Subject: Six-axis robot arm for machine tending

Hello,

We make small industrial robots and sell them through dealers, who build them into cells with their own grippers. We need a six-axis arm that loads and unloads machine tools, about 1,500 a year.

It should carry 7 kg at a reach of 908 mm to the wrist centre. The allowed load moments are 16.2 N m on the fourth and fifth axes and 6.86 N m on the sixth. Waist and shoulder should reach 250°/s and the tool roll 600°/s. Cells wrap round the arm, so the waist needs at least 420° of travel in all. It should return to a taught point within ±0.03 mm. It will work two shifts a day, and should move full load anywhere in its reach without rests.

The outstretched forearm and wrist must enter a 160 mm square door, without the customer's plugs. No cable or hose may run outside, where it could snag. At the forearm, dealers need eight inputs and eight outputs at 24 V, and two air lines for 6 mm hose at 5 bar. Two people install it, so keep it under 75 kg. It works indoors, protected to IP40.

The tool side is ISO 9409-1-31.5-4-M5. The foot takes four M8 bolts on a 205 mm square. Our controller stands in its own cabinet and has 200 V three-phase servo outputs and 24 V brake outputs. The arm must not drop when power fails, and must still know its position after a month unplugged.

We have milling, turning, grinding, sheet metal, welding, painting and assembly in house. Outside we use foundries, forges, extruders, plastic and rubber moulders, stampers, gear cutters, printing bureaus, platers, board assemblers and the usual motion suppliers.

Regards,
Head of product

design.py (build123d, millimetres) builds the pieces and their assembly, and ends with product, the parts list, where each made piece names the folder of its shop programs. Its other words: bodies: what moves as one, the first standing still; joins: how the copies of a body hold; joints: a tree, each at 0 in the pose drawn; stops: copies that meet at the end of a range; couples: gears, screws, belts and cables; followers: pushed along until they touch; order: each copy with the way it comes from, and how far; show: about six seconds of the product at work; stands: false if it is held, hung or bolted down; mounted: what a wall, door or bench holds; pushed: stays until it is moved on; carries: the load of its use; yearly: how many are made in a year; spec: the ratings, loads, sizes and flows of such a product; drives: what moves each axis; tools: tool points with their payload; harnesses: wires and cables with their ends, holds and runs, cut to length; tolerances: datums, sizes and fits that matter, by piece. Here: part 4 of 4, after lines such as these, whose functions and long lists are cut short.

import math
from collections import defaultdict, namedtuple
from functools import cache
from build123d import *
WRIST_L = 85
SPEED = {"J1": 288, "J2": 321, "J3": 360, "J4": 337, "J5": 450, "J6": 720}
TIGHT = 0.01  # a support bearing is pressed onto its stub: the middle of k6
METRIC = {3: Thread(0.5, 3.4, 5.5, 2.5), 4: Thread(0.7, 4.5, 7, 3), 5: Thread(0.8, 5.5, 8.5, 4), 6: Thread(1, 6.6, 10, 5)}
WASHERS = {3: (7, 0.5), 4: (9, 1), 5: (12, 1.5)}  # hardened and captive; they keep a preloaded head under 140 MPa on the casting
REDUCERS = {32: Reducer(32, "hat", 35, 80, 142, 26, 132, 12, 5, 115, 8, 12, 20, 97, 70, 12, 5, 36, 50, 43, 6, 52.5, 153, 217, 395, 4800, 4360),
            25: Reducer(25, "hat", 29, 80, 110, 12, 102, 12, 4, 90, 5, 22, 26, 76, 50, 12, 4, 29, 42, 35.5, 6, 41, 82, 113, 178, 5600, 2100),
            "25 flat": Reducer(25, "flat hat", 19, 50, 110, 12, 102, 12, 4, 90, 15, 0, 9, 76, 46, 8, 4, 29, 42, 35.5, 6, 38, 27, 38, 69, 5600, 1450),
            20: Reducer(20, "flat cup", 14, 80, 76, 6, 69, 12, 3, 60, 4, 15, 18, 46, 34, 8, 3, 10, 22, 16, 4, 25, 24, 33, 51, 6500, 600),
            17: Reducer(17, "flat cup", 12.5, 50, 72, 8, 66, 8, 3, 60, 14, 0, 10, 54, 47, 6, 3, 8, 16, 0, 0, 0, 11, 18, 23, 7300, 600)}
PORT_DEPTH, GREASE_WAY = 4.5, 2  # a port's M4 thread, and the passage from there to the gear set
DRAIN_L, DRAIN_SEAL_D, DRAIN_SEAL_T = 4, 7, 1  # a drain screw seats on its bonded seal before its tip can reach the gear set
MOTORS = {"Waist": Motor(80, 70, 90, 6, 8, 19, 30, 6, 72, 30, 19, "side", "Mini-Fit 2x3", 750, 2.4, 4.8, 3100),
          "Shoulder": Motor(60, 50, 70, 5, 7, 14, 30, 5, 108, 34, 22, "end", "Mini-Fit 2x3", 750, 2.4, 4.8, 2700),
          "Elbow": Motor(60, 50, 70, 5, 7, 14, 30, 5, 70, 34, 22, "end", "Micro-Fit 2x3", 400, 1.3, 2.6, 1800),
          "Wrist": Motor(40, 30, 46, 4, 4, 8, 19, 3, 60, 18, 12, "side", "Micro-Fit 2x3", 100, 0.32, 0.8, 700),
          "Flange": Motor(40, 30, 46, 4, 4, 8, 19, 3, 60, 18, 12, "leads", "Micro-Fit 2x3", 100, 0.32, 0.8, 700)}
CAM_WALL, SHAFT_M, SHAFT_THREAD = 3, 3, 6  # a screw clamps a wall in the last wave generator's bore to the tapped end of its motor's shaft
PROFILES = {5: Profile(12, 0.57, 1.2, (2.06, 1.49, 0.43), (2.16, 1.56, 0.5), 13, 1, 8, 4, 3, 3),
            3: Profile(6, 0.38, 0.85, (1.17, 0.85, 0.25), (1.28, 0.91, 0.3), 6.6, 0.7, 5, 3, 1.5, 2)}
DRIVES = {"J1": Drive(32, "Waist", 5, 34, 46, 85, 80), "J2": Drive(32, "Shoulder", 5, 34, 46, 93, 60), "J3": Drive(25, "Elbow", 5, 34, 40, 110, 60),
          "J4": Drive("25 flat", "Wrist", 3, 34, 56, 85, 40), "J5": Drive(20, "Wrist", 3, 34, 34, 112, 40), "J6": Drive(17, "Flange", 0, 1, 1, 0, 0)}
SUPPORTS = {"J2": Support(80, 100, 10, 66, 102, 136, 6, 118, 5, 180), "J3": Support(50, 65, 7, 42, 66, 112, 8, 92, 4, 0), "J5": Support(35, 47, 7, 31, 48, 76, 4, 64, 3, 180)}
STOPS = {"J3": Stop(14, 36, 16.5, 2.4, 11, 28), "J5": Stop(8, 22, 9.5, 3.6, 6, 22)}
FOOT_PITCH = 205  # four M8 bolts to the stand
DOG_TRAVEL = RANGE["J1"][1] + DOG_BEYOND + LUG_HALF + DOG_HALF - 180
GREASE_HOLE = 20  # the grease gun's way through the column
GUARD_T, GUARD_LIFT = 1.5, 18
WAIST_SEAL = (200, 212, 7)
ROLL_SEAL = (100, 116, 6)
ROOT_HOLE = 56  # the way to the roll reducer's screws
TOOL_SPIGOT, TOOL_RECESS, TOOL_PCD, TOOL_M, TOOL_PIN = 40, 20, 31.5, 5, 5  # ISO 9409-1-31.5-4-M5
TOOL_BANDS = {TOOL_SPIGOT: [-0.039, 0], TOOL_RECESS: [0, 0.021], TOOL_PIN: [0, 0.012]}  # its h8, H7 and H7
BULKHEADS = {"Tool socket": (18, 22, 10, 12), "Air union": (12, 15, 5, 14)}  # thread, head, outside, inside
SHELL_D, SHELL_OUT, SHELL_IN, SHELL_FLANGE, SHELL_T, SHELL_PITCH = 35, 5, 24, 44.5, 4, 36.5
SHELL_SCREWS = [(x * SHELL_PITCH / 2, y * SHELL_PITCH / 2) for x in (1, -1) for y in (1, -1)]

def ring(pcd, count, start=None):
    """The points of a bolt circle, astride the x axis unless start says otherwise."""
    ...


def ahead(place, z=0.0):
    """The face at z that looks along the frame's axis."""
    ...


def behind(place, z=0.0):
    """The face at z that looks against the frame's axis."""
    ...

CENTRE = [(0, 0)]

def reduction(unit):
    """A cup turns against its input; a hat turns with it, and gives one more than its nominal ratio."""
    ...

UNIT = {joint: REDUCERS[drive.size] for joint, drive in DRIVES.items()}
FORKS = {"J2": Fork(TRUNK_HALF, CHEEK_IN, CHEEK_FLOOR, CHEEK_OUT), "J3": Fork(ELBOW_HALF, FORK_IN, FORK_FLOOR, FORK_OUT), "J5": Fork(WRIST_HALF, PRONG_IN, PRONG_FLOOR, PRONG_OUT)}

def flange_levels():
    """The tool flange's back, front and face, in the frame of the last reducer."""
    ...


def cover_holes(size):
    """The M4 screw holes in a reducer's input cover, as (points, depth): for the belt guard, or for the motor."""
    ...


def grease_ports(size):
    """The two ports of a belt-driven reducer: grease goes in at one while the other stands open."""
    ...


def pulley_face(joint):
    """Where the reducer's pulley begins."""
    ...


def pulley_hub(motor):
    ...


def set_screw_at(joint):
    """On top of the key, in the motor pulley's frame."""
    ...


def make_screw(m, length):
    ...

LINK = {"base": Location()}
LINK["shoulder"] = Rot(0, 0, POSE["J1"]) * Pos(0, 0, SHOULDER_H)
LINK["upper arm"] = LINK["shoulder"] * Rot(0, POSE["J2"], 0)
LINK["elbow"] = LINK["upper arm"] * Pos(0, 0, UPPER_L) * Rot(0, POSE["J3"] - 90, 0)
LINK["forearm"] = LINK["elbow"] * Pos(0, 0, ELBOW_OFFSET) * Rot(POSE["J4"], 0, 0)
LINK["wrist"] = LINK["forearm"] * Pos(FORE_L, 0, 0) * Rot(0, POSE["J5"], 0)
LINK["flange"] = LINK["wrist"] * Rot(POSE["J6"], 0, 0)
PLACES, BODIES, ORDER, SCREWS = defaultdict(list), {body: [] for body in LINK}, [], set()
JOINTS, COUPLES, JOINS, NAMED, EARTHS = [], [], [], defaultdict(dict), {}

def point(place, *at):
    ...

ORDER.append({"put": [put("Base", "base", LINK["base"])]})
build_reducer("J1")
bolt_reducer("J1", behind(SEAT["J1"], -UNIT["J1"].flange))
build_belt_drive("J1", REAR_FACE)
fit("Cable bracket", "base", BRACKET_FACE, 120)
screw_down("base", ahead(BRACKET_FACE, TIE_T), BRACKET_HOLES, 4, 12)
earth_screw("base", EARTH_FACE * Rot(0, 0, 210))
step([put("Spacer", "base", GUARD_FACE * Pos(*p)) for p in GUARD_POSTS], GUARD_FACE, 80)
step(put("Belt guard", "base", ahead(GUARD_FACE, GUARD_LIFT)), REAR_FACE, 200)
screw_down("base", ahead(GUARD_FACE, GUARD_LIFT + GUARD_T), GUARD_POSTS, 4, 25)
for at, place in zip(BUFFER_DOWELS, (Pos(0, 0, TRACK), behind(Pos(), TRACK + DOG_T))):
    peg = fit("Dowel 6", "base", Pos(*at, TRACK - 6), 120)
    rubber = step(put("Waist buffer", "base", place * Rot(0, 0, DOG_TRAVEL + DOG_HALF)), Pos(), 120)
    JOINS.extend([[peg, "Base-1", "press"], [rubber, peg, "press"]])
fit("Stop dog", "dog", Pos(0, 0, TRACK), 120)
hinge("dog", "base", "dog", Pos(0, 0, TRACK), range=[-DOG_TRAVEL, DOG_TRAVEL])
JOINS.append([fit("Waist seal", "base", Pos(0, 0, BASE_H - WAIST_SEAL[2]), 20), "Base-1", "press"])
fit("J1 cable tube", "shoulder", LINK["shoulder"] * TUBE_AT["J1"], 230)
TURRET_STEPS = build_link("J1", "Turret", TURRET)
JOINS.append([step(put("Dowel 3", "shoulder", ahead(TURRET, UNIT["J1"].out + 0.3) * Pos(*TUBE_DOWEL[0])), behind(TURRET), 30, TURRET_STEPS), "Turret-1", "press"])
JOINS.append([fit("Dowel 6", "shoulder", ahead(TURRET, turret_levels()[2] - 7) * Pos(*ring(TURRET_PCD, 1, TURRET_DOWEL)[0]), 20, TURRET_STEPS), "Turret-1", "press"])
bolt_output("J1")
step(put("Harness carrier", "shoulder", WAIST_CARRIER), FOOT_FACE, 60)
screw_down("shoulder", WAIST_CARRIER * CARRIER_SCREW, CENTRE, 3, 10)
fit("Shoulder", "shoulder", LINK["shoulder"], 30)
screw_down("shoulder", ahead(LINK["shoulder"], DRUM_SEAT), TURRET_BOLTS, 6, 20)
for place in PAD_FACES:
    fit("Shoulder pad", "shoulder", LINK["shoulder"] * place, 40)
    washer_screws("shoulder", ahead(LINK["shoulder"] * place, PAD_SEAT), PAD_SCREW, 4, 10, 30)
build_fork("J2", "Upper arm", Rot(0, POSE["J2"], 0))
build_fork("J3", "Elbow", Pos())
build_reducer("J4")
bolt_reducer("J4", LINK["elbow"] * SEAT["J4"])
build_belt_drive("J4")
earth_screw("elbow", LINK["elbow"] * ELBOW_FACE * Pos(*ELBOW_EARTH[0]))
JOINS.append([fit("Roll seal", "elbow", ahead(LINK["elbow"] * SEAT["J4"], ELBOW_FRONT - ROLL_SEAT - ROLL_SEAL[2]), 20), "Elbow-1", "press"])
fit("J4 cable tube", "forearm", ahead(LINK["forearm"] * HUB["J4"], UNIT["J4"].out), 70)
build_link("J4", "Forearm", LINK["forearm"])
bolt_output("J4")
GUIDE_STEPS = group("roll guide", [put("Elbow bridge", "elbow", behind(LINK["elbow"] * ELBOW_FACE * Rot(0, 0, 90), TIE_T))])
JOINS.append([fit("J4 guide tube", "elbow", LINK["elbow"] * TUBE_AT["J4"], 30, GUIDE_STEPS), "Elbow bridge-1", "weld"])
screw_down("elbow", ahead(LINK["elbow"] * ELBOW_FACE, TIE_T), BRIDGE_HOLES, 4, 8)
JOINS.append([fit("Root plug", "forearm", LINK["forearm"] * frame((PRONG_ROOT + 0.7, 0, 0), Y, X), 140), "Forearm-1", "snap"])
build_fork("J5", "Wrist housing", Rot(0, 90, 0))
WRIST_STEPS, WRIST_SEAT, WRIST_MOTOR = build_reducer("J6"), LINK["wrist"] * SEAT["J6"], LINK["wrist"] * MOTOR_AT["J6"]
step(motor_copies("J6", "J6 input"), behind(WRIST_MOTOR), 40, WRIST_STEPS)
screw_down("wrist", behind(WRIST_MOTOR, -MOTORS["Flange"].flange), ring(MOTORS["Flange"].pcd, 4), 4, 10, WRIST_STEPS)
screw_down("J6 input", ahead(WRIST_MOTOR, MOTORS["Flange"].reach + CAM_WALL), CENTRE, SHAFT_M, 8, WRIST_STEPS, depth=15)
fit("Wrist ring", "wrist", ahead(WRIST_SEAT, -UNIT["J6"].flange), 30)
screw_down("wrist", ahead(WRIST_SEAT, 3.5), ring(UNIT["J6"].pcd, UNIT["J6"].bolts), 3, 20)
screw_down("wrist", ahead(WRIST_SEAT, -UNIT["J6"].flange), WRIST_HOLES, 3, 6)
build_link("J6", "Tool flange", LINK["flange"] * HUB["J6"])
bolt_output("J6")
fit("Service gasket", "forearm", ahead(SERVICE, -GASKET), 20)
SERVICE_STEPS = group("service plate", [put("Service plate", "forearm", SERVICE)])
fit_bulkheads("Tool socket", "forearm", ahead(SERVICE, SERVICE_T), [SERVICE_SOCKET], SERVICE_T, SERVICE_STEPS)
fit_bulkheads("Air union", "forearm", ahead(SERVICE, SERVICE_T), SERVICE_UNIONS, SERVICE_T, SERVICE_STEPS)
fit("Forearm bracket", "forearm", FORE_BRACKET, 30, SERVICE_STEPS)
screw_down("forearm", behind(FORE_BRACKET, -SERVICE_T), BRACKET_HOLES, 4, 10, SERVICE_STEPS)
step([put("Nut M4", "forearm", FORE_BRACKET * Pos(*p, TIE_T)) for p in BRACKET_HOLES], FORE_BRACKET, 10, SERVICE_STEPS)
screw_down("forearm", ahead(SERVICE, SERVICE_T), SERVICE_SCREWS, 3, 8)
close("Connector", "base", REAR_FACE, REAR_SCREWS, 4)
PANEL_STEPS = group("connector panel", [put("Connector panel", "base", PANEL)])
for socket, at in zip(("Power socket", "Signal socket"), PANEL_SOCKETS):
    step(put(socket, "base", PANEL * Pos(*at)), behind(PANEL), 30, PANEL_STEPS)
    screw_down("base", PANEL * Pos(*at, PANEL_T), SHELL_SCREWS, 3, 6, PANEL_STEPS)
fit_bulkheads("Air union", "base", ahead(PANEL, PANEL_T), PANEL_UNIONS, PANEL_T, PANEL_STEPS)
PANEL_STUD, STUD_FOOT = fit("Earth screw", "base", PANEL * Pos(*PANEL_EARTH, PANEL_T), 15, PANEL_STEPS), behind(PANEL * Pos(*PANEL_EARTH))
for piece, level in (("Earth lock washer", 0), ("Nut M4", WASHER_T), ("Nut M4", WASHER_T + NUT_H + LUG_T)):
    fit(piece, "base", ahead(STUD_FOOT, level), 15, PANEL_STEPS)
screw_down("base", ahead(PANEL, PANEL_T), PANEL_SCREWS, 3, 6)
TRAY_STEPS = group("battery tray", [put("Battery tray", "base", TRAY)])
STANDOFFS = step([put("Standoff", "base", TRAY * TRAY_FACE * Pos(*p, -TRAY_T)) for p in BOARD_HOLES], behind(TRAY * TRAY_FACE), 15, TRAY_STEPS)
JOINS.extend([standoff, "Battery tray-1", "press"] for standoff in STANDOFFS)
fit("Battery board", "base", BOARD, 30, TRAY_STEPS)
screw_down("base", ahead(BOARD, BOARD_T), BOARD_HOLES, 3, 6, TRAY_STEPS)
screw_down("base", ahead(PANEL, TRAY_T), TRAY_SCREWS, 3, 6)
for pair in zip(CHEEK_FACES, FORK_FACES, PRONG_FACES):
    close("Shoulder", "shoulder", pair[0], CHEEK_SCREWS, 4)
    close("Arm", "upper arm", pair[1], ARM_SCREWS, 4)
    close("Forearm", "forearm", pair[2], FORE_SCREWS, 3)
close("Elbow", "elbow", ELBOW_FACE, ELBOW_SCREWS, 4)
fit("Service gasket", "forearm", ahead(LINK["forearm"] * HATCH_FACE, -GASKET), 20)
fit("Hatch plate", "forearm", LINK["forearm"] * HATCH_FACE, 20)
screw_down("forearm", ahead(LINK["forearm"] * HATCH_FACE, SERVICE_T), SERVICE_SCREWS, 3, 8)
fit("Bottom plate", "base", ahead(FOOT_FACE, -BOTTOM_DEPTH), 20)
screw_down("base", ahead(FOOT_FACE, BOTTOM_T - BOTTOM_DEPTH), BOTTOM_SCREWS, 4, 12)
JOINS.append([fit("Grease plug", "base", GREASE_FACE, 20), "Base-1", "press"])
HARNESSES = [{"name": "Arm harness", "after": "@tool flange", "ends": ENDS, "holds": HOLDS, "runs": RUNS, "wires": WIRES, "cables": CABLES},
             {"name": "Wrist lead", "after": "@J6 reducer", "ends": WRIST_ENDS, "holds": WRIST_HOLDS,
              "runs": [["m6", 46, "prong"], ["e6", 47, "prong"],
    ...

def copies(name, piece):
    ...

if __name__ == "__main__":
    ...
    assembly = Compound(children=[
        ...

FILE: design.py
        *copies("Screw M5x12", make_screw(5, 12)),  # Screw M5x12
        *copies("Screw M5x16", make_screw(5, 16)),  # Screw M5x16
        *copies("Screw M5x20", make_screw(5, 20)),  # Screw M5x20
        *copies("Screw M5x35", make_screw(5, 35)),  # Screw M5x35
        *copies("Screw M6x14", make_screw(6, 14)),  # Screw M6x14
        *copies("Screw M6x20", make_screw(6, 20)),  # Screw M6x20
    ])

WHITE, WHITE_PLASTIC = "#ecebe8 paint", "#ecebe8 plastic"
PIECES = {}


def made(material, finish, *names):
    PIECES.update({name: {"folder": name.lower().replace(" ", "_"), "material": material, "finish": finish} for name in names})


def threads(face, points, m, depth, pitch=None, male=False):
    return [{"male": male, "d": m, "pitch": pitch or METRIC[m].pitch, "from": point(face, *p, 0), "to": point(face, *p, -depth)} for p in points]


def bought(name, what, material, finish, grams, **more):
    PIECES[name] = {"bought": what, "material": material, "finish": finish, "grams": round(grams, 1), **more}


# The foundry heat-treats the links to T6 before they are milled
made("aluminium A356", WHITE, "Base", "Shoulder", "Upper arm", "Elbow", "Forearm", "Wrist housing", "Connector cover")
made("ductile iron", "grey paint", "Turret")
made("PC-ABS V0", WHITE_PLASTIC, "Shoulder cover", "Arm cover", "Elbow cover", "Forearm cover")
made("foam", "light grey rubber", "Shoulder gasket", "Arm gasket", "Elbow gasket", "Forearm gasket", "Connector gasket", "Service gasket")
made("aluminium 5052-H32", WHITE, "Connector panel", "Service plate", "Hatch plate")
made("mild steel S235", "zinc steel", "Bottom plate", "Motor plate 80", "Motor plate 60", "Motor plate 40", "J4 guide tube")
made("steel DC01", "zinc steel", "Tie plate 60", "Tie plate 40", "Elbow bridge", "Cable bracket", "Forearm bracket", "Belt guard")
made("structural steel S355", "zinc steel", "Stop dog")
made("rubber NBR", "black rubber", "Waist buffer")
made("rubber NBR", "#ecebe8 rubber", "Shoulder pad")
made("steel DC01", WHITE, "Battery tray")
made("steel C45", "blackened steel", "J2 stub")
made("aluminium 7075-T6", "aluminium", "J3 stub", "J5 stub")
made("steel C45", "nickel", "Tool flange")
made("acetal (POM)", "black plastic", "J1 cable tube", "J4 cable tube", "Harness carrier", "J3 buffer", "J5 buffer")
made("aluminium 6061-T6", "aluminium", "J5 cable tube", *[f"Reducer pulley {size}" for size, unit in REDUCERS.items() if unit.hub_bolts])
made("aluminium 6061-T6", WHITE, "Wrist ring")
made("FR4", "green", "Battery board")
for joint, drive in DRIVES.items():
    unit, motor, size = UNIT[joint], MOTORS[drive.motor], drive.size
    what = (f"strain wave reducer, {unit.form} gear set size {unit.size}, housed to drawing with crossed roller bearing and seals, {unit.ratio} to 1, "
            f"{unit.rated} N m at 2000 rpm, average to {unit.lasting} N m, peak {unit.peak} N m, greased, input to {unit.rpm} rpm, bore {unit.bore}")
    tapped = [hole for points, depth in cover_holes(size) for hole in threads(behind(Pos(), -unit.flange - unit.cover), points, 4, depth)]
    tapped += [hole for port in grease_ports(size) for hole in threads(port, CENTRE, 4, PORT_DEPTH)]
    bought(f"Reducer housing {size}", what, "alloy steel", "grey steel", 0.6 * unit.grams, threads=tapped)
    bought(f"Flexspline {size}", what, "alloy steel", "bright steel", 0.02 * unit.grams)
    bought(f"Reducer output {size}", what, "bearing steel", "bright steel", 0.24 * unit.grams,
           threads=threads(Pos(0, 0, unit.out), ring(unit.out_pcd, unit.out_bolts), unit.out_m, 2 * unit.out_m))
    bought(f"Wave generator {size}", what, "alloy steel", "bright steel", 0.14 * unit.grams,
           threads=threads(behind(Pos(), pulley_face(joint) - PROFILES[drive.pitch].seat), ring(unit.hub_pcd, unit.hub_bolts), 3, 6.5) if unit.hub_bolts else [])
    what = f"AC servo motor {motor.frame} mm, {motor.watts} W, 200 V, {motor.amps} A, {motor.torque} N m, 6000 rpm, with 24 V spring brake and absolute encoder"
    for part, material, finish, share in (("stator", "steel", "black paint", 0.55), ("rotor", "steel", "bright steel", 0.2), ("brake", "steel", "grey steel", 0.21), ("encoder", "PBT", "black plastic", 0.04)):
        bought(f"{drive.motor} motor {part}", what, material, finish, share * motor.grams)
    if drive.pitch:
        teeth, length = PROFILES[drive.pitch], drive.pitch * drive.belt_teeth
        wall = (pulley_hub(motor) - motor.shaft) / 2 - 0.4 * motor.key
        bought(f"Motor pulley {motor.shaft}", f"timing pulley HTD {drive.pitch}M, {drive.motor_teeth} teeth, {teeth.width} mm belt, bore {motor.shaft}, keyway", "aluminium 6061", "aluminium",
               {5: 88, 3: 18}[drive.pitch], threads=threads(ahead(set_screw_at(joint), wall), CENTRE, teeth.set_screw, wall))
        bought(f"{joint} belt", f"timing belt round-tooth {drive.pitch} mm, {teeth.width} wide, endless, {length} long, {drive.belt_teeth} teeth", "rubber", "black rubber",
               length * teeth.width * drive.pitch / 1450, flexible=True)
    else:
        PIECES[f"{drive.motor} motor rotor"]["threads"] = threads(Pos(0, 0, motor.reach), CENTRE, SHAFT_M, SHAFT_THREAD)
for joint, s in SUPPORTS.items():
    for part in ("outer", "inner"):
        bought(f"{joint} bearing {part} ring", f"thin section bearing {s.d} x {s.od} x {s.width}, radial, sealed", "bearing steel", "ground steel", (s.od ** 2 - s.d ** 2) * s.width / 480)
for joint, stop in STOPS.items():
    bought(f"{joint} stop pin", f"hardened dowel pin ISO 8734, {stop.pin} x {stop.length}", "bearing steel", "ground steel", stop.pin ** 2 * stop.length / 163)
for name, what in (("Power socket", "37 crimp contacts, 600 V 13 A"), ("Signal socket", "63 crimp contacts, 60 V 3 A")):
    bought(name, f"round push-pull flange receptacle, size 5, keyed, {what}", "zinc", "nickel", 70, threads=threads(Pos(), SHELL_SCREWS, 3, SHELL_T))
for name, what, grams in (("Tool socket", "panel socket M18 with coupling thread, 18 poles, 60 V 2 A", 24), ("Air union", "push-in bulkhead union M12 for 6 mm hose", 12)):
    d, _, _, inside = BULKHEADS[name]
    bought(name, what, "brass", "nickel", grams, threads=threads(Pos(), CENTRE, d, inside, 1, True))
    bought(f"Panel nut M{d}", f"panel nut M{d}x1", "brass", "nickel", d * d / 65, threads=threads(Pos(0, 0, 4), CENTRE, d, 4, 1))
for name, sizes, grams in (("Waist seal", WAIST_SEAL, 35), ("Roll seal", ROLL_SEAL, 15)):
    bought(name, "slim dust lip seal {} x {} x {}, NBR, moulded to size".format(*sizes), "rubber NBR", "black rubber", grams)
bought("Grease nipple", "grease nipple M4, straight", "zinc steel", "zinc steel", 1.8, threads=threads(Pos(), CENTRE, 4, 3, male=True))
bought("Drain screw", f"socket head screw plug M4x{DRAIN_L} with bonded seal", "zinc steel", "zinc steel", 1.7, threads=threads(Pos(), CENTRE, 4, DRAIN_L - DRAIN_SEAL_T, male=True))
bought("Root plug", f"blind rubber grommet {ROOT_HOLE} mm", "rubber NBR", "light grey rubber", 12)
bought("Grease plug", f"push-in rubber blanking plug {GREASE_HOLE} mm", "rubber NBR", "#ecebe8 rubber", 3)
bought("Spacer", f"round spacer M4 x {GUARD_LIFT}, bore 4.3, outside 8, aluminium", "aluminium 6061", "aluminium", 1.7)
for m, length in ((3, 10), (4, 10), (4, 16), (5, 20)):
    bought(f"Washer screw M{m}x{length}", "socket head screw M{}x{} with captive hardened washer {} x {}".format(m, length, *WASHERS[m]), "alloy steel", "blackened steel",
           m * m * (length + 3.5 * m) / 170, threads=threads(Pos(), CENTRE, m, length - WASHERS[m][1], male=True))
# All screws are class 12.9. Earth screws and those of the PC-ABS covers go in dry, the others with medium thread locker
PIECES.update({f"Screw M{m}x{length}": {"bought": f"ISO4762 M{m}x{length}"} for m, length in sorted(SCREWS)})
bought("Earth lock washer", "serrated lock washer DIN 6798 A 4.3", "spring steel", "zinc steel", 0.2)
PIECES.update({"Earth screw": {"bought": "ISO4762 M4x10"}, "Nut M4": {"bought": "ISO4032 M4"}, "Standoff": {"bought": "STANDOFF M3x6"}})
PIECES.update({f"Set screw M{m}": {"bought": f"ISO4026 M{m}x{m + 1}"} for m in (3, 4)})
PIECES.update({f"Dowel {d}": {"bought": f"ISO2338 {d}x{2 * d + 2}"} for d in (3, 4, 5, 6)})

# At the joint: the motor's rated torque through belt and reducer at 70 %, and 3.5 times that, within the reducer's rated and peak torque.
# At full speed the wave generators of J1 and J2 turn at 3890 and 4330 rpm, and their motors at 5260 and 5860.
EFFICIENCY = 0.7
GEARED = {joint: MOTORS[d.motor].torque * d.teeth / d.motor_teeth * abs(reduction(UNIT[joint])) * EFFICIENCY for joint, d in DRIVES.items()}
TOOL_POINT = point(LINK["flange"], WRIST_L, 0, 0)

# The bands of the stubs' bearing seats, and of the tool flange's spigot, recess and pin hole to ISO 9409-1
TOOL_FITS = Pos(0, 0, flange_levels()[-1] - 3)

TOLERANCES = {f"{joint} stub": {"features": [{"at": [(s.d + TIGHT) / 2, 0, FORKS[joint].hub - FORKS[joint].floor - s.width / 2], "size": "js6"}]} for joint, s in SUPPORTS.items()}
TOLERANCES["Tool flange"] = {"features": [{"at": point(TOOL_FITS, x, 0, 0), "d": d, "size": TOOL_BANDS[d]} for x, d in ((0, TOOL_SPIGOT), (0, TOOL_RECESS), (TOOL_PCD / 2, TOOL_PIN))]}

product = {
    "name": "Six-axis industrial robot arm, 7 kg, 908 mm reach",
    "yearly": 1500,
    "pieces": PIECES,
    "bodies": BODIES,
    "joins": JOINS,
    "joints": JOINTS,
    "couples": COUPLES,
    "followers": [{"joint": "dog", "between": ["Stop dog-1", "Turret-1"], "pushed": True}],
    "stops": [{"joint": "dog", "at": s * DOG_TRAVEL, "between": ["Stop dog-1", f"Waist buffer-{k + 1}"]} for k, s in enumerate((1, -1))],
    "drives": [{"joint": joint, "by": [NAMED[joint]["stator"], NAMED[joint]["rotor"]], "rated": round(min(GEARED[joint], UNIT[joint].rated), 1),
                "peak": round(min(3.5 * GEARED[joint], UNIT[joint].peak)), "speed": SPEED[joint], "brake": True} for joint in DRIVES],
    "tools": [{"on": "Tool flange-1", "at": TOOL_POINT, "payload_kg": 7}],
    "harnesses": HARNESSES,
    "tolerances": TOLERANCES,
    "order": ORDER,
    "show": [{"move": {"J1": -10, "J2": 32, "J3": 2, "J5": -25}, "seconds": 1},
             {"move": {"J2": -12, "J3": 8, "J5": 12, "J6": -185}, "seconds": 0.9},
             {"move": {"J1": 55, "J2": -25, "J3": -20, "J4": 120, "J5": -10}, "seconds": 1.1},
             {"move": {"J1": 115, "J2": 5, "J3": 0, "J4": 0, "J5": 4, "J6": 185}, "seconds": 1.1},
             {"move": {"J2": 32, "J3": 2, "J5": -25}, "seconds": 0.8},
             {"move": {"J1": 0, "J2": 0, "J3": 0, "J5": 0, "J6": 0}, "seconds": 1.3}],
    "carries": [{"on": ["Tool flange-1"], "newtons": 69}],
    "stands": False,
    "mounted": ["Base-1"],
    "spec": {"grams": 67000, "volts": 200, "ip": 40, "mates": [["Tool flange-1", f"PCD {TOOL_PCD}"], ["Base-1", f"holes {FOOT_PITCH}"]],
             "loads": [{"joint": joint, "newton_metres": allowed} for joint, allowed in (("J4", 16.2), ("J5", 16.2), ("J6", 6.86))]},
}
